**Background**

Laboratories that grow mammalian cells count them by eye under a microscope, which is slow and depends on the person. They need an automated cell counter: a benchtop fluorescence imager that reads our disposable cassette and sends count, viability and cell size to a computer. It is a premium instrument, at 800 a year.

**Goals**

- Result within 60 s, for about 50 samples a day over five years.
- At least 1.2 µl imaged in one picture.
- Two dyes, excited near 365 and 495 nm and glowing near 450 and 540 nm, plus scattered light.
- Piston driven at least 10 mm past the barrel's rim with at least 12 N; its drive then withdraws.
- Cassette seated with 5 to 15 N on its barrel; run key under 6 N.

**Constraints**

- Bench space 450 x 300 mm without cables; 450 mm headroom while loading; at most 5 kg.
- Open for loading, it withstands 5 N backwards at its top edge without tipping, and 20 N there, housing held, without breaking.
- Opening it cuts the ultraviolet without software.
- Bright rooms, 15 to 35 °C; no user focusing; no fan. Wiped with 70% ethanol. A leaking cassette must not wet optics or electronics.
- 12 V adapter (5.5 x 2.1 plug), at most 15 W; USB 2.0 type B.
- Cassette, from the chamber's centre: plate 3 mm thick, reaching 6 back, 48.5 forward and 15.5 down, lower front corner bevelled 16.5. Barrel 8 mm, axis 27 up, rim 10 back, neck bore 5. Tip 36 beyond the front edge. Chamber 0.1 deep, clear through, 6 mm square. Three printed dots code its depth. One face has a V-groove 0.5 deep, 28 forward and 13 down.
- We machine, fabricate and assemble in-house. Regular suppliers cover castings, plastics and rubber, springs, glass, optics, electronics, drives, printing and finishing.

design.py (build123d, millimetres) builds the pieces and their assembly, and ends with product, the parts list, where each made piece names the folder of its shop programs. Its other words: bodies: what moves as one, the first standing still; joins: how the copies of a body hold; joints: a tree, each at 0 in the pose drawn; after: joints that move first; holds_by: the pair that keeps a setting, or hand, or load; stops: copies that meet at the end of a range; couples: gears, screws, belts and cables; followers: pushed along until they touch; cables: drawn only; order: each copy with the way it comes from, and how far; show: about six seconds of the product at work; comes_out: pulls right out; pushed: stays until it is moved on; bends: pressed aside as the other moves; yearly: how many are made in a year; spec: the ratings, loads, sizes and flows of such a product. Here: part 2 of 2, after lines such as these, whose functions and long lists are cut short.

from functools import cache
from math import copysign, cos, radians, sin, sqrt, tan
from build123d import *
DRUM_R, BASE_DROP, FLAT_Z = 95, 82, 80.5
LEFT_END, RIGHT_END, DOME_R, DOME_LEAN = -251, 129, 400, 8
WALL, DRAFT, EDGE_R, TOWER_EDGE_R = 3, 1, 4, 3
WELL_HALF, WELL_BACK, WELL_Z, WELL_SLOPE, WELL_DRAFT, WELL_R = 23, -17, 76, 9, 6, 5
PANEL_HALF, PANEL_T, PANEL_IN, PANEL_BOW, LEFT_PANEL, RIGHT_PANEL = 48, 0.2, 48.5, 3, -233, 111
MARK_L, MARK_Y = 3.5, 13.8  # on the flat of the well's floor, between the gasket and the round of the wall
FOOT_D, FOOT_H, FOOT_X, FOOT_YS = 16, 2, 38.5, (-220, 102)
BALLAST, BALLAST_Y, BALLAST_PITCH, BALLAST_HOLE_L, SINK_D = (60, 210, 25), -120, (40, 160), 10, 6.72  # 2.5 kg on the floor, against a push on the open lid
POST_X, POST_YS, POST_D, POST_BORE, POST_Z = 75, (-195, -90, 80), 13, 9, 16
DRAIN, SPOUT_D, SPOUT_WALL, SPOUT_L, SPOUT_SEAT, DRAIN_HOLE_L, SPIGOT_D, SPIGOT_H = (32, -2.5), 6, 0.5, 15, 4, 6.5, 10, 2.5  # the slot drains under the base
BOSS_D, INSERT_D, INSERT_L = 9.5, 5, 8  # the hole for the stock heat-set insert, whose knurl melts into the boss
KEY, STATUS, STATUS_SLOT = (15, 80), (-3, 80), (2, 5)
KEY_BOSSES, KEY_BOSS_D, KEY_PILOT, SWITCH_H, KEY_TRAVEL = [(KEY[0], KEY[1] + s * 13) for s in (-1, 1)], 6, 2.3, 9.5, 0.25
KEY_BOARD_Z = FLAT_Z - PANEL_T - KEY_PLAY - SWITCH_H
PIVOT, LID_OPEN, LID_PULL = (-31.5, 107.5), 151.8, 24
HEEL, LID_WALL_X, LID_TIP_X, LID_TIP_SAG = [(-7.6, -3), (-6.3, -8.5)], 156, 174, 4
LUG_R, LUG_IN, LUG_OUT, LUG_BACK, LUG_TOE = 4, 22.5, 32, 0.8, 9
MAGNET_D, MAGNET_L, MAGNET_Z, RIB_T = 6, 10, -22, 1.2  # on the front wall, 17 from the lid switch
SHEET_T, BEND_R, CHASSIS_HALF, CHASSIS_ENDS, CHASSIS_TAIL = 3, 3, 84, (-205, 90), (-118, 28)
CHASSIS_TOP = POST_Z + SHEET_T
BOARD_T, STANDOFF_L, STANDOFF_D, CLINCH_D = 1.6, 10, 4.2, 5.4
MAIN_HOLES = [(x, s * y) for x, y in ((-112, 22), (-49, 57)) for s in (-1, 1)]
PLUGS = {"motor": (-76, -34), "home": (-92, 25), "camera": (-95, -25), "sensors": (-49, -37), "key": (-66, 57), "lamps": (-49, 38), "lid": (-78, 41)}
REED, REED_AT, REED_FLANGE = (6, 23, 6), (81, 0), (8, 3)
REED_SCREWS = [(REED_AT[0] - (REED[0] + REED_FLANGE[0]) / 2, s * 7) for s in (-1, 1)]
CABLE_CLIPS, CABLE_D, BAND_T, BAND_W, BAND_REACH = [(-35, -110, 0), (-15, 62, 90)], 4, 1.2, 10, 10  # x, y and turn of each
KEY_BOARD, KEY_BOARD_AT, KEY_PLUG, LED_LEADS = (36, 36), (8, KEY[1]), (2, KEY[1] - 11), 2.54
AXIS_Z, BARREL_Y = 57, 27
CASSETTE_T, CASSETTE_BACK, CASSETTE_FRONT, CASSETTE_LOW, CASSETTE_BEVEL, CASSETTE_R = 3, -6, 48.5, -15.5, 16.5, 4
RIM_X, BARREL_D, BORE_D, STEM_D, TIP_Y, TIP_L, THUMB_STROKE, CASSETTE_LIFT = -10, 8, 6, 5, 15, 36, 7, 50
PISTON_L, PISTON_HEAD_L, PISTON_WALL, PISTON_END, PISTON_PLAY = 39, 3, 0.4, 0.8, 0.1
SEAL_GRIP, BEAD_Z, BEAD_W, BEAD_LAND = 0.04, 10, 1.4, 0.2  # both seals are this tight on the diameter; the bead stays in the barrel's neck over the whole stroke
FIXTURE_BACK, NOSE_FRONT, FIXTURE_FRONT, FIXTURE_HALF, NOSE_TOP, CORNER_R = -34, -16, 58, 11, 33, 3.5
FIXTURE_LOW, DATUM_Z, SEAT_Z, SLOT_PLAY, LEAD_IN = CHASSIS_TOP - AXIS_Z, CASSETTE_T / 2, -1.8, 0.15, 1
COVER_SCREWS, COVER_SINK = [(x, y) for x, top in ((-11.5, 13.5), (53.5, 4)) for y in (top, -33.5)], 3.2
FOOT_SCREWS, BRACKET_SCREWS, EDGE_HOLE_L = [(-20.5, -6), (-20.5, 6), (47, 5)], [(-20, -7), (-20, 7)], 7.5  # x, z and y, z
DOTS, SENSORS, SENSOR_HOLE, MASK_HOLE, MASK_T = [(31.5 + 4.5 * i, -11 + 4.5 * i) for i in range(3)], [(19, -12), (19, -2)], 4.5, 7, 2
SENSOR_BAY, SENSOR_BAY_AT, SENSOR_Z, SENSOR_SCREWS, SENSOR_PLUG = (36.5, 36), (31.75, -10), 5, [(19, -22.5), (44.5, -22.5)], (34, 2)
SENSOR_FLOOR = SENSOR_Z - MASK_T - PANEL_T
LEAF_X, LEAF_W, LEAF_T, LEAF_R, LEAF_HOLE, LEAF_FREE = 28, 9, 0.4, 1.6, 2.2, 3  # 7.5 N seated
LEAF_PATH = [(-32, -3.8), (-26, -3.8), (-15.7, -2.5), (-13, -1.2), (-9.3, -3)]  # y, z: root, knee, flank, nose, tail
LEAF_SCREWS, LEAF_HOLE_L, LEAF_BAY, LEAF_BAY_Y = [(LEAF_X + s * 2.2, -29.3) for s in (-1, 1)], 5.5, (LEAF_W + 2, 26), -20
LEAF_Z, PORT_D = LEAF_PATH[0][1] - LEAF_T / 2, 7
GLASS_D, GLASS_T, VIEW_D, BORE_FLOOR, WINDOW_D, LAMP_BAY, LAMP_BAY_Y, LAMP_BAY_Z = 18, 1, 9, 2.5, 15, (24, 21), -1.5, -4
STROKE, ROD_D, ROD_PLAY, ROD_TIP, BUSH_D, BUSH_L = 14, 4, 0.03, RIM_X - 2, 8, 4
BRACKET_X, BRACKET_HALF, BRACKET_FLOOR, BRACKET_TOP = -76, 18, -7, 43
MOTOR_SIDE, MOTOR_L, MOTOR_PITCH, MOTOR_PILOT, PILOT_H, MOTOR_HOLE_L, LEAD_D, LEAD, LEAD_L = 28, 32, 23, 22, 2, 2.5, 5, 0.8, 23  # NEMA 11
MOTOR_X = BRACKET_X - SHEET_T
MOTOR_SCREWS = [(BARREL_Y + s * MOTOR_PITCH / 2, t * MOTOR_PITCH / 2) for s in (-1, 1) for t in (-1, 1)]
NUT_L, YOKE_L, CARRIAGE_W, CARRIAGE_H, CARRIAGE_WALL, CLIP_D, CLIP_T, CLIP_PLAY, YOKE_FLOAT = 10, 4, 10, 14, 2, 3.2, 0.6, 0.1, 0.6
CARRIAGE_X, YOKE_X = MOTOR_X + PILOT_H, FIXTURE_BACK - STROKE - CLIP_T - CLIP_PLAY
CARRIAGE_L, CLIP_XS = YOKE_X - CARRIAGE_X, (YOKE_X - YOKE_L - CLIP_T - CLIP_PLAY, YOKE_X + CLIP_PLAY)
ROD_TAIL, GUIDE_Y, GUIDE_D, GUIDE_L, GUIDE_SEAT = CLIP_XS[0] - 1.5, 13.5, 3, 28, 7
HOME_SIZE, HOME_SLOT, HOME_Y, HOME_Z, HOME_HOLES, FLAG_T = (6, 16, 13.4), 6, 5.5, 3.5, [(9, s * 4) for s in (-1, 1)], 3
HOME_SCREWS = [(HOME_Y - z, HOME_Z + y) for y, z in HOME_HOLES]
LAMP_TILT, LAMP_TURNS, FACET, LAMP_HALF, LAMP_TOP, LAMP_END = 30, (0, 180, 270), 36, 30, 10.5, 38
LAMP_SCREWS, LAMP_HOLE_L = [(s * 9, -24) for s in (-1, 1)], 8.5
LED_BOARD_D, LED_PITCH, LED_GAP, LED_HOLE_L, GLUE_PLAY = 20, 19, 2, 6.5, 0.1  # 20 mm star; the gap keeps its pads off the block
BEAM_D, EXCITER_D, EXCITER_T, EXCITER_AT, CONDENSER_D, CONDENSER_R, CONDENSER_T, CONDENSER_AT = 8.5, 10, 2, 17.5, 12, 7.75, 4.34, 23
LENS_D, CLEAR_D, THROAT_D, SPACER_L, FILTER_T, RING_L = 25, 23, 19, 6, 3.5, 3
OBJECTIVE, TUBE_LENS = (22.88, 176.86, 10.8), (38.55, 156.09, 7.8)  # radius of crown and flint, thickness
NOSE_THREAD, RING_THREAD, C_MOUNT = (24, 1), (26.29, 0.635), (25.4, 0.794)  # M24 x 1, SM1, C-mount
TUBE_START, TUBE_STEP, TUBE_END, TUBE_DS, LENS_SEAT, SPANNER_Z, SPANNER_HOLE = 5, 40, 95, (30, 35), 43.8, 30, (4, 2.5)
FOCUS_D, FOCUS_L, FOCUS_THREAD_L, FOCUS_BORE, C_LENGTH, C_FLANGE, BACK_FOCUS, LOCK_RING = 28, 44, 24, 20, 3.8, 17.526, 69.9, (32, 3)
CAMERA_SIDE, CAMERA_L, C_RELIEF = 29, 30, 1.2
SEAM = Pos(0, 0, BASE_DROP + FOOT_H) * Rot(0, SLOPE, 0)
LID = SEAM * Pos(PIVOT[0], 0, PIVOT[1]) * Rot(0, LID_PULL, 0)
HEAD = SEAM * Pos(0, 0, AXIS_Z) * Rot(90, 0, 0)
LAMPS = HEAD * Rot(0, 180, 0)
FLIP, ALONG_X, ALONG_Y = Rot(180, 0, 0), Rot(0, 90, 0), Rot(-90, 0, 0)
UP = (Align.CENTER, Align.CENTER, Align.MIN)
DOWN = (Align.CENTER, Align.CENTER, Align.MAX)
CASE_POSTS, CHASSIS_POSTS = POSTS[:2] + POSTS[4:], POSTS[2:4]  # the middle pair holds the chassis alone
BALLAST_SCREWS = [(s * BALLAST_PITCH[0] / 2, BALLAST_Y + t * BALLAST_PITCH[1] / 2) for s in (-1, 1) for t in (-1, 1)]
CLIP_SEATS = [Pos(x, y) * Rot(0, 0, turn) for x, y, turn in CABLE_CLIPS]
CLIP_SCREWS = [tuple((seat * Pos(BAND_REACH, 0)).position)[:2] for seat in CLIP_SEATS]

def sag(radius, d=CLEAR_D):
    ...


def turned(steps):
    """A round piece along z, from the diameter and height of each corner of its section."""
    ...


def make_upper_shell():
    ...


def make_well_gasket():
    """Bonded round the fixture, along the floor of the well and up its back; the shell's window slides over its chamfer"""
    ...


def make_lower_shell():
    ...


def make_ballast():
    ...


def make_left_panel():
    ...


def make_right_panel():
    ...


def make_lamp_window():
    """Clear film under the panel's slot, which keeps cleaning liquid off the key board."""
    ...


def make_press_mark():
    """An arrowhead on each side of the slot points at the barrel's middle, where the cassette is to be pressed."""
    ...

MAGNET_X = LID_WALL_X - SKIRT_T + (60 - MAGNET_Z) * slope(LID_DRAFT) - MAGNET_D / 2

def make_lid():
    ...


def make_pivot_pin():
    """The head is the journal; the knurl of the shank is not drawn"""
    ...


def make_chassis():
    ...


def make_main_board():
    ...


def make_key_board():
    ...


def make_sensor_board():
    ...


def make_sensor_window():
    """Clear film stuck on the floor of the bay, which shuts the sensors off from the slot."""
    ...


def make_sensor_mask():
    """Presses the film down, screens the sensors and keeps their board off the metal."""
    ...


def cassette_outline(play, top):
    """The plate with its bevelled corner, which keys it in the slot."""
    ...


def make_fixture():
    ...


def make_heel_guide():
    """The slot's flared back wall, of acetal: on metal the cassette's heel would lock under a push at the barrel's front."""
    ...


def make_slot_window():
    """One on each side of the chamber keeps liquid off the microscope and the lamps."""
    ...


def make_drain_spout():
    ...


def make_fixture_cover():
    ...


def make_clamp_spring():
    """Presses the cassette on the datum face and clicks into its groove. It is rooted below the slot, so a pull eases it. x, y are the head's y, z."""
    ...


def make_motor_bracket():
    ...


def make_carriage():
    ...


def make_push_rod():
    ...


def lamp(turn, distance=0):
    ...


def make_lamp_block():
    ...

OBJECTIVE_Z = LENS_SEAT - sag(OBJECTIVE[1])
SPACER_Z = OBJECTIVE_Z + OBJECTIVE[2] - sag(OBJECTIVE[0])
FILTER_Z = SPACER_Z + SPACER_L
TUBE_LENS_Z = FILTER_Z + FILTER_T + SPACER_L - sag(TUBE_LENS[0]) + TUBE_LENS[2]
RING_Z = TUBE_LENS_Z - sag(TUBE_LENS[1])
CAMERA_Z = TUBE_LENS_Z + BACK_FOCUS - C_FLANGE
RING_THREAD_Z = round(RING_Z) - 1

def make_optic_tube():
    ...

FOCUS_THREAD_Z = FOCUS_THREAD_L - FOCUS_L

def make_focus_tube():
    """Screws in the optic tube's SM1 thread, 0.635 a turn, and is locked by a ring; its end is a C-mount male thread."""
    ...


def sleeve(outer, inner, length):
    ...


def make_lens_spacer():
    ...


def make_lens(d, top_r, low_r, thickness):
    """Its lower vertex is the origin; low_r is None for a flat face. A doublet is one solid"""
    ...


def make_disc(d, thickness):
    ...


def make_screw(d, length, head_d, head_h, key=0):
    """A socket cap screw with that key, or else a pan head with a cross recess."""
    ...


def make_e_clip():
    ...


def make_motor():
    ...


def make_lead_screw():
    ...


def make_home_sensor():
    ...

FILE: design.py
def make_lid_switch():
    with BuildPart() as switch:
        with Locations(REED_AT):
            Box(*REED, align=UP)
        with Locations((REED_SCREWS[0][0], REED_AT[1])):
            Box(REED_FLANGE[0], REED[1], REED_FLANGE[1], align=UP)
        with Locations(*REED_SCREWS):
            Hole(1.6)
    return switch.part


def make_cable_clip():
    """A P-clip, drawn closed, with its two legs as one"""
    r = CABLE_D / 2 + BAND_T
    with BuildPart() as clip:
        Box(BAND_REACH + BAND_W / 2, BAND_W, 2 * BAND_T, align=(Align.MIN, Align.CENTER, Align.MIN))
        with Locations(Pos(0, 0, r) * ALONG_Y):
            Cylinder(r, BAND_W)
            Hole(CABLE_D / 2)
        with Locations((BAND_REACH, 0)):
            Hole(2.2)
    return clip.part


def make_power_led():
    with BuildPart() as led:
        Cylinder(LED_BOARD_D / 2, BOARD_T, align=UP)
        Box(3.5, 3.5, 0.7, align=DOWN)
        with Locations((0, 0, -0.7)):
            Sphere(1.4)
        with PolarLocations(LED_PITCH / 2, 6):
            Hole(1.6)
    return led.part


def make_camera():
    with BuildPart() as camera:
        with Locations((0, 0, 8)):
            Box(CAMERA_SIDE, CAMERA_SIDE, CAMERA_L - 8, align=UP)
        fillet(camera.edges().filter_by(Axis.Z), 2)
        Cylinder(FOCUS_D / 2, 8, align=UP)
        Cylinder(C_MOUNT[0] / 2, 6, align=UP, mode=Mode.SUBTRACT)
        Box(12, 10, C_FLANGE, align=UP, mode=Mode.SUBTRACT)
    return camera.part


def make_switch():
    with BuildPart() as switch:
        Box(6, 6, 3.5, align=UP)
        with Locations((0, 0, 3.5)):
            Hole(1.85, 1.3)
        with GridLocations(7.5, 4.5, 2, 2):
            Box(1.5, 0.7, 0.3, align=UP)
    return switch.part


def make_button():
    with BuildPart() as button:
        with Locations((0, 0, SWITCH_H)):
            Cylinder(1.75, SWITCH_H - 2.7, align=DOWN)
        chamfer(button.edges().sort_by(Axis.Z)[-1], 0.15)
    return button.part


def make_status_lamp():
    with BuildPart() as led:
        add(turned([(0, 0), (3.8, 0), (3.8, 1), (3, 1), (3, 5.2), (0, 5.2)]))
        fillet(led.edges().sort_by(Axis.Z)[-1], 1.4)
        with GridLocations(LED_LEADS, 0, 2, 1):
            Box(0.5, 0.5, 4, align=DOWN)
    return led.part


def make_cassette():
    with BuildPart() as cassette:
        with BuildSketch():
            add(cassette_outline(0, BARREL_Y))
            Polygon(*[(CASSETTE_FRONT + x, TIP_Y + y) for x, y in ((0, -3), (TIP_L, -1.5), (TIP_L, 1.5), (0, 3))], align=None)
            with Locations((8.5, 0.5)):
                SlotOverall(20, 1.7, rotation=90, mode=Mode.SUBTRACT)
        extrude(amount=CASSETTE_T / 2, both=True)
        length = CASSETTE_FRONT - RIM_X
        with Locations(Pos(RIM_X, BARREL_Y) * ALONG_X):
            add(turned([(0, 0), (BARREL_D + 2, 0), (BARREL_D + 2, 1.5), (BARREL_D, 1.5), (BARREL_D, length), (0, length)]))
            add(turned([(0, 0), (STEM_D, 0), (STEM_D, 26), (BORE_D, 26), (BORE_D, length), (0, length)]), mode=Mode.SUBTRACT)
        with Locations((0, 0, -CASSETTE_T / 2)):  # window of the counting chamber
            Box(6, 6, 1, mode=Mode.SUBTRACT)
        with BuildSketch(Plane.YZ.offset(LEAF_X)):  # groove for the detent
            Polygon(*[(y, z + 0.6 * LEAF_T) for y, z in LEAF_PATH[2:]], align=None)
        extrude(amount=LEAF_W / 2 + 2, both=True, mode=Mode.SUBTRACT)
    return cassette.part


def make_piston():
    """A bead on its stem seals in the barrel's neck, and the flared lip of its head in the bore; it is cored from the head, so that its thin wall springs both"""
    stem, head, bead, lip = STEM_D - PISTON_PLAY, BORE_D - PISTON_PLAY, STEM_D + SEAL_GRIP, BORE_D + SEAL_GRIP
    shoulder, walls = PISTON_L - PISTON_HEAD_L, 2 * PISTON_WALL
    outside = [(0, 0), (stem, 0), (stem, BEAD_Z - BEAD_W / 2), (bead, BEAD_Z - BEAD_LAND / 2), (bead, BEAD_Z + BEAD_LAND / 2), (stem, BEAD_Z + BEAD_W / 2), (stem, shoulder), (head, shoulder), (lip, PISTON_L)]
    inside = [(lip - walls, PISTON_L), (head - walls, shoulder + PISTON_WALL), (stem - walls, shoulder + PISTON_WALL), (stem - walls, PISTON_END), (0, PISTON_END)]
    return turned(outside + inside)


if __name__ == "__main__":
    case_screw, chassis_screw, pan_m3, pan_m25, led_screw = make_screw(4, 12, 8, 3.1), make_screw(4, 10, 8, 3.1), make_screw(3, 6, 5.6, 2.4), make_screw(2.5, 8, 5, 2.1), make_screw(3, 8, 5.6, 2.4)
    clinch_nut, led_spacer = turned([(4, -0.9), (CLINCH_D, -0.9), (CLINCH_D, 0), (7.9, 0), (7.9, 2), (4, 2)]), sleeve(6, 3.2, LED_GAP)
    cap_m3x8, cap_m3x12, cap_m3x16, cap_m25 = make_screw(3, 8, 5.5, 3, 2.5), make_screw(3, 12, 5.5, 3, 2.5), make_screw(3, 16, 5.5, 3, 2.5), make_screw(2.5, 5, 4.5, 2.5, 2)
    spring_screw, key_screw, home_screw, clip_screw = make_screw(2, 4, 4, 1.6), make_screw(2.9, 8, 5.5, 2.4), make_screw(3, 10, 5.5, 3, 2.5), make_screw(4, 6, 8, 3.1)
    ballast_screw, glass, cable_clip = turned([(0, 0), (SINK_D, 0), (3, 1.5 - SINK_D / 2), (3, -10), (0, -10)]), make_slot_window(), make_cable_clip()
    pin, insert, standoff, bush = make_pivot_pin(), turned([(4, 0), (INSERT_D, 0), (INSERT_D, -INSERT_L), (4, -INSERT_L)]), sleeve(STANDOFF_D, 3, STANDOFF_L), sleeve(BUSH_D, ROD_D, BUSH_L)
    foot, mark = turned([(0, 0), (FOOT_D, 0), (FOOT_D - 2.6, -FOOT_H), (0, -FOOT_H)]), make_press_mark()
    spacer, clip, led, exciter, condenser = make_lens_spacer(), make_e_clip(), make_power_led(), make_disc(EXCITER_D, EXCITER_T), make_lens(CONDENSER_D, CONDENSER_R, None, CONDENSER_T)
    condenser_at = CONDENSER_AT - sag(CONDENSER_R, EXCITER_D + GLUE_PLAY) + CONDENSER_T
    led_seats = [LAMPS * lamp(turn, FACET) * Pos(s * LED_PITCH / 2, 0) for turn in LAMP_TURNS for s in (-1, 1)]
    panels, keys, main_z = SEAM * Pos(0, 0, FLAT_Z - PANEL_T), SEAM * Pos(0, 0, KEY_BOARD_Z), POST_Z + STANDOFF_L
    assembly = Compound(children=[
        SEAM * make_lower_shell(),  # Lower shell-1
        SEAM * make_upper_shell(),  # Upper shell-1
        LID * make_lid(),  # Lid-1
        LID * Pos(MAGNET_X, -MAGNET_L / 2, MAGNET_Z) * ALONG_Y * make_disc(MAGNET_D, MAGNET_L),  # Lid magnet-1
        *[LID * Rot(-90 * s, 0, 0) * Pos(0, 0, LUG_OUT) * pin for s in (-1, 1)],  # Pivot pin
        panels * make_left_panel(),  # Left panel-1
        panels * make_right_panel(),  # Right panel-1
        panels * Pos(*STATUS, -PANEL_T) * make_lamp_window(),  # Lamp window-1
        *[SEAM * Pos(0, 0, WELL_Z) * Rot(0, WELL_SLOPE, 0) * Pos((RIM_X + CASSETTE_FRONT) / 2, s * MARK_Y) * Rot(0, 0, 90 * s) * mark for s in (-1, 1)],  # Press mark
        *[Pos(s * FOOT_X, y, FOOT_H) * foot for y in FOOT_YS for s in (-1, 1)],  # Foot
        Pos(0, 0, FOOT_H + WALL) * make_ballast(),  # Ballast-1
        *[Pos(*p, FOOT_H) * FLIP * ballast_screw for p in BALLAST_SCREWS],  # Ballast screw
        *[SEAM * Pos(*p, CHASSIS_TOP) * FLIP * insert for p in CASE_POSTS],  # Insert
        *[SEAM * Pos(*p, POST_Z - WALL) * FLIP * case_screw for p in CASE_POSTS],  # Case screw
        *[SEAM * Pos(*p, POST_Z - WALL) * FLIP * chassis_screw for p in CHASSIS_POSTS],  # Chassis screw
        *[SEAM * Pos(*p, CHASSIS_TOP) * clinch_nut for p in CHASSIS_POSTS],  # Clinch nut
        keys * Pos(0, 0, -BOARD_T) * make_key_board(),  # Key board-1
        keys * Pos(KEY) * make_switch(),  # Run switch-1
        keys * Pos(KEY) * make_button(),  # Run button-1
        keys * Pos(STATUS) * make_status_lamp(),  # Status lamp-1
        *[keys * Pos(*p, -BOARD_T) * FLIP * key_screw for p in KEY_BOSSES],  # Key board screw
        SEAM * Pos(0, 0, POST_Z) * make_chassis(),  # Chassis-1
        *[SEAM * Pos(*p, POST_Z) * standoff for p in MAIN_HOLES],  # Standoff
        SEAM * Pos(0, 0, main_z) * make_main_board(),  # Main board-1
        *[SEAM * Pos(*p, main_z + BOARD_T) * pan_m3 for p in MAIN_HOLES],  # Board screw
        SEAM * Pos(0, 0, CHASSIS_TOP) * make_lid_switch(),  # Lid switch-1
        *[SEAM * Pos(*p, CHASSIS_TOP + REED_FLANGE[1]) * pan_m3 for p in REED_SCREWS],  # Lid switch screw
        *[SEAM * Pos(0, 0, CHASSIS_TOP) * seat * cable_clip for seat in CLIP_SEATS],  # Cable clip
        *[SEAM * Pos(*p, CHASSIS_TOP + 2 * BAND_T) * clip_screw for p in CLIP_SCREWS],  # Cable clip screw
        HEAD * make_fixture(),  # Fixture-1
        HEAD * Pos(0, 0, SEAT_Z) * make_heel_guide(),  # Heel guide-1
        *[HEAD * Pos(0, 0, z) * glass for z in (BORE_FLOOR, SEAT_Z - GLASS_T - GLUE_PLAY)],  # Slot window
        SEAM * Pos(*DRAIN, CHASSIS_TOP + SPOUT_SEAT - SPOUT_L) * make_drain_spout(),  # Drain spout-1
        SEAM * make_well_gasket(),  # Well gasket-1
        *[HEAD * Pos(x, FIXTURE_LOW - SHEET_T, z) * ALONG_Y * FLIP * cap_m3x8 for x, z in FOOT_SCREWS],  # Fixture screw
        HEAD * make_fixture_cover(),  # Fixture cover-1
        *[HEAD * Pos(*p, COVER_SINK - FIXTURE_HALF) * FLIP * cap_m3x16 for p in COVER_SCREWS],  # Cover screw
        HEAD * Plane.YZ.offset(LEAF_X).location * make_clamp_spring(),  # Clamp spring-1
        *[HEAD * Pos(*p, LEAF_Z + LEAF_T) * spring_screw for p in LEAF_SCREWS],  # Spring screw
        HEAD * Pos(0, 0, SENSOR_FLOOR) * make_sensor_window(),  # Sensor window-1
        HEAD * Pos(0, 0, SENSOR_Z - MASK_T) * make_sensor_mask(),  # Sensor mask-1
        HEAD * Pos(0, 0, SENSOR_Z + BOARD_T) * FLIP * make_sensor_board(),  # Sensor board-1
        *[HEAD * Pos(*p, SENSOR_Z + BOARD_T) * pan_m25 for p in SENSOR_SCREWS],  # Sensor screw
        *[HEAD * Pos(x, BARREL_Y) * ALONG_X * bush for x in (FIXTURE_BACK, NOSE_FRONT - BUSH_L)],  # Guide bush
        HEAD * Pos(FIXTURE_BACK + GUIDE_SEAT - GUIDE_L, GUIDE_Y) * ALONG_X * make_disc(GUIDE_D, GUIDE_L),  # Guide pin-1
        HEAD * make_motor_bracket(),  # Motor bracket-1
        *[HEAD * Pos(FIXTURE_BACK - SHEET_T, y, z) * ALONG_X * FLIP * cap_m3x8 for y, z in BRACKET_SCREWS],  # Bracket screw
        HEAD * Pos(MOTOR_X, BARREL_Y) * ALONG_X * make_motor(),  # Motor-1
        HEAD * Pos(MOTOR_X, BARREL_Y) * ALONG_X * make_lead_screw(),  # Lead screw-1
        *[HEAD * Pos(BRACKET_X, y, z) * ALONG_X * cap_m25 for y, z in MOTOR_SCREWS],  # Motor screw
        HEAD * Pos(CARRIAGE_X, BARREL_Y) * make_carriage(),  # Carriage-1
        HEAD * Pos(ROD_TAIL, BARREL_Y) * ALONG_X * make_push_rod(),  # Push rod-1
        *[HEAD * Pos(x, BARREL_Y) * ALONG_X * Rot(0, 0, 90) * clip for x in CLIP_XS],  # E-clip
        HEAD * Pos(BRACKET_X, HOME_Y, HOME_Z) * Rot(90, 0, 0) * make_home_sensor(),  # Home sensor-1
        *[HEAD * Pos(BRACKET_X + HOME_SIZE[0], y, z) * ALONG_X * home_screw for y, z in HOME_SCREWS],  # Home screw
        LAMPS * make_lamp_block(),  # Lamp block-1
        *[HEAD * Pos(*p, SEAT_Z - COVER_SINK) * cap_m3x12 for p in LAMP_SCREWS],  # Lamp block screw
        LAMPS * lamp(LAMP_TURNS[0], EXCITER_AT) * exciter,  # Ultraviolet filter-1
        LAMPS * lamp(LAMP_TURNS[1], EXCITER_AT) * exciter,  # Cyan filter-1
        *[LAMPS * lamp(turn, condenser_at) * FLIP * condenser for turn in LAMP_TURNS],  # Condenser lens
        LAMPS * lamp(LAMP_TURNS[0], FACET + LED_GAP) * led,  # Ultraviolet LED-1
        LAMPS * lamp(LAMP_TURNS[1], FACET + LED_GAP) * led,  # Cyan LED-1
        LAMPS * lamp(LAMP_TURNS[2], FACET + LED_GAP) * led,  # Dark field LED-1
        *[seat * led_spacer for seat in led_seats],  # LED spacer
        *[seat * Pos(0, 0, LED_GAP + BOARD_T) * led_screw for seat in led_seats],  # LED screw
        HEAD * make_optic_tube(),  # Optic tube-1
        HEAD * Pos(0, 0, OBJECTIVE_Z) * make_lens(LENS_D, *OBJECTIVE),  # Objective-1
        *[HEAD * Pos(0, 0, z) * spacer for z in (SPACER_Z, FILTER_Z + FILTER_T)],  # Lens spacer
        HEAD * Pos(0, 0, FILTER_Z) * make_disc(LENS_D, FILTER_T),  # Emission filter-1
        HEAD * Pos(0, 0, TUBE_LENS_Z) * FLIP * make_lens(LENS_D, *TUBE_LENS),  # Tube lens-1
        HEAD * Pos(0, 0, RING_Z) * sleeve(RING_THREAD[0], CLEAR_D, RING_L),  # Retaining ring-1
        HEAD * Pos(0, 0, CAMERA_Z) * make_focus_tube(),  # Focus tube-1
        HEAD * Pos(0, 0, TUBE_END) * sleeve(LOCK_RING[0], RING_THREAD[0], LOCK_RING[1]),  # Lock ring-1
        HEAD * Pos(0, 0, CAMERA_Z) * make_camera(),  # Camera-1
        HEAD * make_cassette(),  # Cassette-1
        HEAD * Pos(RIM_X, BARREL_Y) * ALONG_X * make_piston(),  # Piston-1
    ])


def at(frame, *point):
    return [round(v, 3) for v in (frame * Pos(*point)).position]


def way(frame, *direction):
    return [round(v, 5) for v in (frame * Pos(*direction)).position - frame.position]


def copies(name, *numbers):
    return [f"{name}-{n}" for n in (range(1, numbers[0] + 1) if len(numbers) == 1 else numbers)]


def made(name, material, finish, **more):
    return {name: {"folder": name.lower().replace(" ", "_"), "material": material, "finish": finish, **more}}


def unit(name, material, finish, grams, **more):
    return {"bought": name, "material": material, "finish": finish, "grams": grams, **more}


def thread(male, size, start, end, x=0, y=0):
    return {"male": male, "d": size[0], "pitch": size[1], "from": [x, y, start], "to": [x, y, end]}


def put(names, direction, travel):
    return {"put": names.split(", ") if isinstance(names, str) else names, "from": direction, "travel": travel}


def harness(d, plug, *points):
    """From a plug of the main board, through points given as frame, place and direction."""
    start = (SEAM, (*PLUGS[plug], POST_Z + STANDOFF_L + BOARD_T + 2), (0, 0, 1))
    return {"d": d, "finish": "black PVC", "through": [["frame", at(frame, *place), way(frame, *direction)] for frame, place, direction in (start, *points)]}


def clipped(n, sense, aside=0):
    """Into one of the cable clips and out again."""
    return [(SEAM * CLIP_SEATS[n], (aside, sense * s * BAND_W, CHASSIS_TOP + BAND_T + CABLE_D / 2), (0, sense, 0)) for s in (-1, 1)]


OUT, IN, FRONT, BACK, LEFT, RIGHT = (way(SEAM, *d) for d in ((0, 0, 1), (0, 0, -1), (1, 0, 0), (-1, 0, 0), (0, -1, 0), (0, 1, 0)))
BEAMS = [way(LAMPS * lamp(turn), 0, 0, 1) for turn in LAMP_TURNS]
LEDS, BLACK, WHITE, YELLOW, ALUMINIUM = ["Ultraviolet LED-1", "Cyan LED-1", "Dark field LED-1"], "black anodised aluminium", "#e8e8ec plastic", "#f7a800 plastic", "aluminium 6061-T6"
STEPPER = "stepper motor NEMA 11 x 32, 12 V 0.25 A 0.04 N m, with lead screw M5 x 0.8 x 23, bearings for 50 N of thrust, and leads"
CASSETTE, SWITCH = "cell counting cassette with piston, 60 microlitres, breakaway 6 N", "tactile switch 6 x 6 x 9.5, surface mount, 2.6 N"

product = {
    "name": "Cassette image cytometer (automated cell counter)",
    "yearly": 800,
    "pieces": {
        **made("Lower shell", "ABS", WHITE), **made("Upper shell", "ABS", WHITE),
        **made("Lid", "PC-ABS", YELLOW), **made("Pivot pin", ALUMINIUM, "#f7a800 paint"),
        **made("Left panel", "PET", "#454968 plastic"), **made("Right panel", "PET", "#454968 plastic", flexible=True), **made("Lamp window", "PET", "clear"), **made("Press mark", "PET", YELLOW),
        **made("Chassis", "aluminium 5052-H32", "aluminium"), **made("Motor bracket", "aluminium 5052-H32", "aluminium"),
        **made("Main board", "FR4", "green"), **made("Key board", "FR4", "green"), **made("Sensor board", "FR4", "black"),
        **made("Fixture", ALUMINIUM, BLACK, threads=[thread(False, NOSE_THREAD, TUBE_START, FIXTURE_HALF)]),
        **made("Fixture cover", ALUMINIUM, BLACK), **made("Lamp block", ALUMINIUM, BLACK), **made("Lens spacer", ALUMINIUM, BLACK),
        **made("Optic tube", ALUMINIUM, BLACK, threads=[thread(True, NOSE_THREAD, TUBE_START, FIXTURE_HALF - 2), thread(False, RING_THREAD, RING_THREAD_Z, TUBE_END)]),
        **made("Focus tube", ALUMINIUM, BLACK, threads=[thread(True, C_MOUNT, C_RELIEF, C_LENGTH), thread(True, RING_THREAD, -FOCUS_L, FOCUS_THREAD_Z)]),
        **made("Clamp spring", "stainless spring steel 301", "stainless steel", flexible=True),
        **made("Carriage", "acetal (POM)", "white plastic"), **made("Push rod", "stainless steel 303", "stainless steel"),
        **made("Heel guide", "acetal (POM)", "black plastic"), **made("Well gasket", "rubber EPDM", "black rubber"), **made("Drain spout", "stainless steel 316", "stainless steel"),
        **made("Slot window", "borosilicate glass 3.3", "clear"), **made("Sensor window", "PET", "clear"), **made("Sensor mask", "ABS", "black plastic"),
        **made("Ballast", "mild steel S235", "zinc steel"), "Ballast screw": {"bought": "ISO10642 M3x10"},
        "Foot": {"bought": "FOOT 16x2"}, "Insert": {"bought": "INSERT M4x8"}, "Standoff": {"bought": "STANDOFF M3x10"},
        "Case screw": {"bought": "ISO7045 M4x12"}, "Chassis screw": {"bought": "ISO7045 M4x10"}, "Clinch nut": {"bought": "CLINCH M4"},
        "Board screw": {"bought": "ISO7045 M3x6"}, "Key board screw": {"bought": "TAPPING 2.9x8"},
        "Fixture screw": {"bought": "ISO4762 M3x8"}, "Bracket screw": {"bought": "ISO4762 M3x8"}, "Home screw": {"bought": "ISO4762 M3x10"},
        "Cover screw": {"bought": "ISO4762 M3x16"}, "Lamp block screw": {"bought": "ISO4762 M3x12"}, "Motor screw": {"bought": "ISO4762 M2.5x5"},
        "Spring screw": {"bought": "ISO7045 M2x4", "finish": "stainless steel"}, "Sensor screw": {"bought": "ISO7045 M2.5x8"}, "LED screw": {"bought": "ISO7045 M3x8"},
        "Lid switch screw": {"bought": "ISO7045 M3x6"}, "Cable clip screw": {"bought": "ISO7045 M4x6"},
        "E-clip": {"bought": "DIN6799 3.2"}, "Guide pin": {"bought": "ISO2338 3x28"}, "Lid magnet": {"bought": "MAGNET 6x10"},
        # It carries the ultraviolet LED's current, so raising the lid cuts that off
        "Lid switch": unit("reed switch 23 x 14 x 6, screw-on, normally open, 10 to 15 AT, 0.5 A 10 W, with leads", "PBT", "black plastic", 3),
        "Cable clip": unit("nylon P-clip 4 mm, 10 wide, M4, black", "pa6", "black plastic", 0.55),
        "LED spacer": unit("round spacer M3 x 2, bore 3.2, outside 6, nylon", "pa6", "white plastic", 0.05),
        "Guide bush": unit("sintered bronze bush 4 x 8 x 4", "sintered bronze", "bronze", 1),
        "Motor": unit(STEPPER, "laminated steel", "black paint", 105, threads=[thread(False, (2.5, 0.45), 0, -MOTOR_HOLE_L, z, y - BARREL_Y) for y, z in MOTOR_SCREWS]),
        "Lead screw": unit(STEPPER, "stainless steel 304", "stainless steel", 7, threads=[thread(True, (LEAD_D, LEAD), PILOT_H, LEAD_L)]),
        "Home sensor": unit("slotted optical sensor 5 V 15 mA, 6 mm slot, with leads", "PBT", "black plastic", 2),
        "Run switch": unit(SWITCH, "pa6", "black plastic", 0.25), "Run button": unit(SWITCH, "pom", "grey plastic", 0.1),
        "Status lamp": {"bought": "LED 3", "finish": "green"},
        **{name[:-2]: unit(f"LED {nm} nm 1 W on a 20 mm star board, with leads", "aluminium", "white paint", 2) for name, nm in zip(LEDS, (365, 505, 530))},
        "Ultraviolet filter": unit("band-pass filter 365 nm, 10 x 2", "glass", "violet glass", 0.4),
        "Cyan filter": unit("band-pass filter 495 nm, 10 x 2", "glass", "blue glass", 0.4),
        "Condenser lens": unit("singlet lens 12 mm, plano-convex, f 15 mm, glass", "glass", "clear glass", 0.9),
        "Objective": unit("achromatic doublet 25 mm, f 50 mm, coated 400-700 nm", "glass", "clear glass", 11.5),
        "Tube lens": unit("achromatic doublet 25 mm, f 75 mm, coated 400-700 nm", "glass", "clear glass", 8.5),
        "Emission filter": unit("dual-band emission filter 450 and 540 nm, 25 x 3.5", "glass", "clear glass", 4),
        "Retaining ring": unit("SM1 retaining ring", "aluminium", BLACK, 1, threads=[thread(True, RING_THREAD, 0, RING_L)]),
        "Lock ring": unit("SM1 lock ring 32 x 3, knurled", "aluminium", BLACK, 2, threads=[thread(False, RING_THREAD, 0, LOCK_RING[1])]),
        "Camera": unit("monochrome USB 2.0 camera, 1/2 inch sensor, C-mount, serial and strobe port, 5 V 1.5 W", "aluminium", BLACK, 45, threads=[thread(False, C_MOUNT, 0, 6)]),
        "Cassette": unit(CASSETTE, "PS", "white plastic", 8, prop=True), "Piston": unit(CASSETTE, "HDPE", "white plastic", 0.23),
    },
    "bodies": {"frame": ["Lower shell-1"], "lid": ["Lid-1", "Lid magnet-1"], "lead screw": ["Lead screw-1"], "carriage": ["Carriage-1", "Push rod-1", *copies("E-clip", 2)],
               "cassette": ["Cassette-1"], "piston": ["Piston-1"], "button": ["Run button-1"]},

    # Feet and films are self-adhesive, inserts heat-set, nuts and standoffs self-clinching, and the pins knurled
    # The optic tube, its ring, and the screws of motor, bracket, spring and LEDs take thread lock, and the cover's joint a film of sealant, which are not listed
    "joins": [*[[c, "Lower shell-1", "glue"] for c in copies("Foot", 4)],
              *[[c, "Upper shell-1", "glue"] for c in ("Left panel-1", "Right panel-1", *copies("Press mark", 2))], ["Lamp window-1", "Right panel-1", "glue"],
              *[[c, "Upper shell-1", "press"] for c in copies("Insert", 4) + copies("Pivot pin", 2)],
              *[[c, "Chassis-1", "press"] for c in copies("Standoff", 4) + copies("Clinch nut", 2)],
              *[[c, "Fixture-1", "press"] for c in (*copies("Guide bush", 2), "Guide pin-1")],
              *[[c, "Fixture-1", "glue"] for c in ("Slot window-1", "Sensor window-1", "Drain spout-1", "Well gasket-1")],
              *[[c, "Fixture cover-1", "glue"] for c in ("Slot window-2", "Well gasket-1")], ["Lid magnet-1", "Lid-1", "glue"],
              *[[c, "Push rod-1", "snap"] for c in copies("E-clip", 2)],
              *[[c, "Lamp block-1", "glue"] for c in ["Ultraviolet filter-1", "Cyan filter-1", *copies("Condenser lens", 3)]],
              *[[c, "Key board-1", "solder"] for c in ("Run switch-1", "Status lamp-1")]],
    "joints": [
        # The lid's weight keeps it on either stop: open, it leans 14 degrees past its balance
        {"name": "lid", "type": "hinge", "on": "frame", "moves": "lid", "at": at(LID, 0, 0, 0), "axis": LEFT, "range": [0, LID_OPEN], "holds_by": "hand"},
        {"name": "motor", "type": "hinge", "on": "frame", "moves": "lead screw", "at": at(HEAD, MOTOR_X, BARREL_Y, 0), "axis": BACK, "range": [0, STROKE / LEAD * 360]},
        {"name": "actuator", "type": "slide", "on": "frame", "moves": "carriage", "at": at(HEAD, FIXTURE_BACK, BARREL_Y, 0), "axis": FRONT, "range": [0, STROKE]},
        # Seated, the cassette is held by the clamp spring
        {"name": "cassette", "type": "slide", "on": "frame", "moves": "cassette", "at": at(HEAD, LEAF_X, 0, 0), "axis": OUT, "range": [0, CASSETTE_LIFT], "comes_out": True, "after": {"lid": LID_OPEN}, "holds_by": "hand"},
        # The piston has no stop of its own: its seals hold it where the thumb or the rod leaves it; it stands out only before the cassette is put in
        {"name": "piston", "type": "slide", "on": "cassette", "moves": "piston", "at": at(HEAD, RIM_X, BARREL_Y, 0), "axis": FRONT, "range": [-THUMB_STROKE, ROD_TIP + STROKE + 2 * CLIP_PLAY - RIM_X], "after": {"lid": LID_OPEN, "cassette": CASSETTE_LIFT},
         "holds_by": ["Piston-1", "Cassette-1"]},
        {"name": "button", "type": "slide", "on": "frame", "moves": "button", "at": at(SEAM, *KEY, FLAT_Z), "axis": IN, "range": [0, KEY_TRAVEL]}],
    "couples": [{"follows": "actuator", "drive": "motor", "ratio": LEAD / 360, "between": ["Carriage-1", "Lead screw-1"]}],
    "followers": [{"joint": "piston", "between": ["Piston-1", "Push rod-1"], "pushed": True}],
    "stops": [{"joint": "lid", "at": 0, "between": ["Lid-1", "Upper shell-1"]}, {"joint": "lid", "at": LID_OPEN, "between": ["Lid-1", "Upper shell-1"]},
              {"joint": "actuator", "at": 0, "between": ["Carriage-1", "Motor-1"]}, {"joint": "actuator", "at": STROKE, "between": ["E-clip-2", "Guide bush-1"]},
              {"joint": "cassette", "at": 0, "between": ["Cassette-1", "Fixture-1"]}],
    "bends": [["Clamp spring-1", "Cassette-1"]],
    "cables": [
        harness(2.5, "motor", (HEAD, (MOTOR_X - MOTOR_L + 8, BARREL_Y - MOTOR_SIDE / 2, 5), (0, 1, 0))),
        harness(2, "home", (HEAD, (-92, -10, 0), (0, 0, 1)), (HEAD, (-82, 0, 26), (1, 0, 0)), (HEAD, (BRACKET_X + 3, HOME_Y, HOME_Z + HOME_SIZE[1] - HOME_SLOT / 2), (0, 0, -1))),
        harness(CABLE_D, "camera", (SEAM, (-72, -28, 44), (1, 0, 0)), (SEAM, (-52, -55, 47), (0, -1, 0)), *clipped(0, -1), (HEAD, (-22, 0, CAMERA_Z + CAMERA_L + 22), (1, 0, 0)), (HEAD, (0, 0, CAMERA_Z + CAMERA_L), (0, 0, -1))),
        harness(3, "sensors", (HEAD, (0, -27, 30), (1, 0, 0)), (HEAD, (*SENSOR_PLUG, SENSOR_Z + BOARD_T + 1), (0, 0, -1))),
        # The key's harness lies in a loop, so that the top lifts clear while it is plugged in
        harness(2.5, "key", (SEAM, (-45, 66, 36), (1, 0, 0)), *clipped(1, -1, 0.7), (SEAM, (55, 77, 24), (0, 1, 0)), (SEAM, (-15, 90, 24), (-1, 0, 0)), (SEAM, (-38, 84, 42), (0, 0, 1)),
                (SEAM, (*KEY_PLUG, KEY_BOARD_Z - BOARD_T - 1), (0, 0, 1))),
        harness(1.4, "lid", (SEAM, (-48, 52, 42), (1, 0, 0)), *clipped(1, -1, -1.25), (SEAM, (60, 50, CHASSIS_TOP + 2), (1, 0, 0)), (SEAM, (REED_AT[0], REED[1] / 2, CHASSIS_TOP + REED[2] / 2), (0, -1, 0))),
        *[harness(1.5, "lamps", (HEAD, (-30, -22, -50), (1, 0, 0)), *[(LAMPS * lamp(turn, FACET + LED_GAP), (0, s * y, z), (0, -s, 0)) for y, z in ((16, 0), (8, -0.75))])
          for turn, s in zip(LAMP_TURNS, (-1, 1, 1))]],
    "order": [
        {"group": "microscope", "steps": [{"put": ["Optic tube-1"]}, *[put(c, LEFT, 60) for c in ("Objective-1", "Lens spacer-1", "Emission filter-1", "Lens spacer-2", "Tube lens-1", "Retaining ring-1")],
                                          {"group": "camera", "steps": [{"put": ["Focus tube-1"]}, put("Lock ring-1", RIGHT, 30), put("Camera-1", LEFT, 10)]}, put("@camera", LEFT, 30)]},
        {"group": "lamps", "steps": [{"put": ["Lamp block-1"]}, put("Ultraviolet filter-1", BEAMS[0], 30), put("Cyan filter-1", BEAMS[1], 30),
                                     *[put(c, beam, 30) for i, beam in enumerate(BEAMS) for c in (f"Condenser lens-{i + 1}", copies("LED spacer", 2 * i + 1, 2 * i + 2), LEDS[i], copies("LED screw", 2 * i + 1, 2 * i + 2))],
                                     put("Fixture cover-1", LEFT, 20), put(copies("Lamp block screw", 2), LEFT, 20), put("Slot window-2", LEFT, 20), put("Clamp spring-1", LEFT, 20), put(copies("Spring screw", 2), LEFT, 20)]},
        {"group": "actuator", "steps": [{"put": ["Motor bracket-1"]}, put("Motor-1, Lead screw-1", BACK, 50), put(copies("Motor screw", 4), FRONT, 20), put("Home sensor-1", FRONT, 50), put(copies("Home screw", 2), FRONT, 20),
                                        put("Carriage-1", FRONT, 40), put("Push rod-1", FRONT, 40), put(copies("E-clip", 2), LEFT, 20)]},
        {"group": "head", "steps": [{"put": ["Fixture-1"]}, put("Guide bush-1, Guide pin-1", BACK, 10), put("Guide bush-2", FRONT, 10), put("Drain spout-1", IN, 10), put("Heel guide-1", RIGHT, 20),
                                    *[put(c, LEFT, 20) for c in ("Slot window-1, Sensor window-1", "Sensor mask-1", "Sensor board-1", copies("Sensor screw", 2))],
                                    put("@lamps", RIGHT, 30), put(copies("Cover screw", 4), RIGHT, 20), put("Well gasket-1", OUT, 40), put("@microscope", LEFT, 20), put("@actuator", BACK, 40), put(copies("Bracket screw", 2), BACK, 15)]},
        {"group": "works", "steps": [{"put": ["Chassis-1"]}, put(copies("Standoff", 4), IN, 15), put(copies("Clinch nut", 2), OUT, 10), put("Main board-1", OUT, 20), put(copies("Board screw", 4), OUT, 15),
                                     put(["Lid switch-1", *copies("Cable clip", 2)], OUT, 10), put(copies("Lid switch screw", 2) + copies("Cable clip screw", 2), OUT, 15), put("@head", OUT, 40), put(copies("Fixture screw", 3), IN, 15)]},
        {"group": "top", "steps": [{"put": ["Upper shell-1"]}, put(copies("Insert", 4), IN, 30),
                                   {"group": "key", "steps": [{"put": ["Key board-1"]}, put("Run switch-1, Run button-1", OUT, 10), put("Status lamp-1", OUT, 10)]},
                                   put("@key", IN, 90), put(copies("Key board screw", 2), IN, 20), put("Lamp window-1", OUT, 20), put("Left panel-1, Right panel-1, Press mark-1, Press mark-2", OUT, 20)]},
        # The harnesses are plugged in before the top goes on. The user puts the cassette in last, under the raised lid; here it precedes the shut lid
        {"put": ["Lower shell-1"]}, put("Ballast-1", [0, 0, 1], 170), put(copies("Foot", 4) + copies("Ballast screw", 4), [0, 0, -1], 15), put("@works", OUT, 40), put(copies("Chassis screw", 2), IN, 100),
        put("@top", OUT, 110), put(copies("Case screw", 4), IN, 100), put("Cassette-1, Piston-1", OUT, CASSETTE_LIFT),
        {"group": "lid", "steps": [{"put": ["Lid-1"]}, put("Lid magnet-1", way(LID, 0, 0, -1), 30)]}, put("@lid", way(LID, 0, 0, 1), 60), put("Pivot pin-1", LEFT, 15), put("Pivot pin-2", RIGHT, 15)],
    "show": [{"move": {"lid": LID_OPEN}, "seconds": 1.2}, {"move": {"cassette": CASSETTE_LIFT}, "seconds": 0.7}, {"move": {"cassette": 0}, "seconds": 0.8}, {"move": {"lid": 0}, "seconds": 1.1},
             {"move": {"button": KEY_TRAVEL}, "seconds": 0.2}, {"move": {"button": 0}, "seconds": 0.2}, {"move": {"motor": STROKE / LEAD * 360}, "seconds": 1}, {"light": True, "seconds": 0.8}, {"move": {"motor": 0}, "seconds": 0.6}],
    "spec": {
        "size": [None, RIGHT_END - LEFT_END, None], "grams": 4700, "volts": 12, "watts": 12, "loads": [{"on": "Lid-1", "newtons": 20, "way": [0, 0, -1], "at": at(LID, LID_TIP_X - 6, 0, 0)}],
        # Only the cassette meets the sample; ethanol wipes the housing
        "mates": [["Focus tube-1", "C-mount male"]], "wetted": ["Cassette-1", "Piston-1"], "meets": ["water", "ethanol"], "range_c": [15, 35],
        "work": [{"drive": "motor", "by": "motor", "out": "actuator", "travel": STROKE, "newtons": 15, "rated": 40}],
        "acts": [
            {"act": "syringe plunger", "joint": "piston", "from": -THUMB_STROKE, "to": 0, "grip": "Piston-1", "at": at(HEAD, RIM_X, BARREL_Y, 0), "hold": "Cassette-1",
             "by": [["Piston-1", "Cassette-1"], "suction"], "curve": [[-THUMB_STROKE, 0], [0.3 - THUMB_STROKE, 6], [1 - THUMB_STROKE, 4], [0, 4.5]], "source": "worked"},
            {"act": "raise the lid", "joint": "lid", "from": 0, "to": LID_OPEN, "grip": "Lid-1", "at": at(LID, LID_TIP_X - 6, 0, 0), "hold": "Lower shell-1",
             "by": ["weight"], "curve": [[0, 0.26], [48, 0.39], [100, 0.24], [LID_OPEN, -0.09]], "source": "worked"},
            {"act": "seat the cassette", "joint": "cassette", "from": CASSETTE_LIFT, "to": 0, "grip": "Cassette-1", "at": at(HEAD, 30, BARREL_Y, 0), "hold": "Lower shell-1",
             "by": [["Clamp spring-1", "Cassette-1"], ["Cassette-1", "Fixture-1"]], "curve": [[CASSETTE_LIFT, 0], [5.1, 0], [4.2, 3], [3.5, 6.9], [3.4, 7.5], [2.4, 3.2], [1.1, 3.2], [0.3, -1.1], [0.05, -1.2], [0, 3]], "source": "worked"},
            {"act": "lower the lid", "joint": "lid", "from": LID_OPEN, "to": 0, "grip": "Lid-1", "at": at(LID, LID_TIP_X - 6, 0, 0), "hold": "Lower shell-1",
             "by": ["weight"], "curve": [[LID_OPEN, 0.09], [100, -0.24], [48, -0.39], [0, -0.26]], "source": "worked"},
            # The finger presses the panel's film, which presses the button
            {"act": "key press", "joint": "button", "from": 0, "to": KEY_TRAVEL, "grip": "Run button-1", "at": at(SEAM, *KEY, FLAT_Z), "hold": "Lower shell-1",
             "by": [["Right panel-1", "Run button-1"], ["Run button-1", "Run switch-1"]], "curve": [[0, 0.5], [0.2, 4], [0.23, 2.9], [KEY_TRAVEL, 4]], "source": "worked"},
            {"act": "pull the cassette", "joint": "cassette", "from": 0, "to": CASSETTE_LIFT, "grip": "Cassette-1", "at": at(HEAD, 30, BARREL_Y, 0), "hold": "Lower shell-1",
             "by": [["Clamp spring-1", "Cassette-1"], ["Cassette-1", "Fixture-1"]], "curve": [[0, 0], [0.05, 6.1], [0.3, 6.7], [1.1, 3.2], [2.4, 3.2], [3.4, -1.5], [5.1, 0.1], [CASSETTE_LIFT, 0.1]], "source": "worked"}]},
}
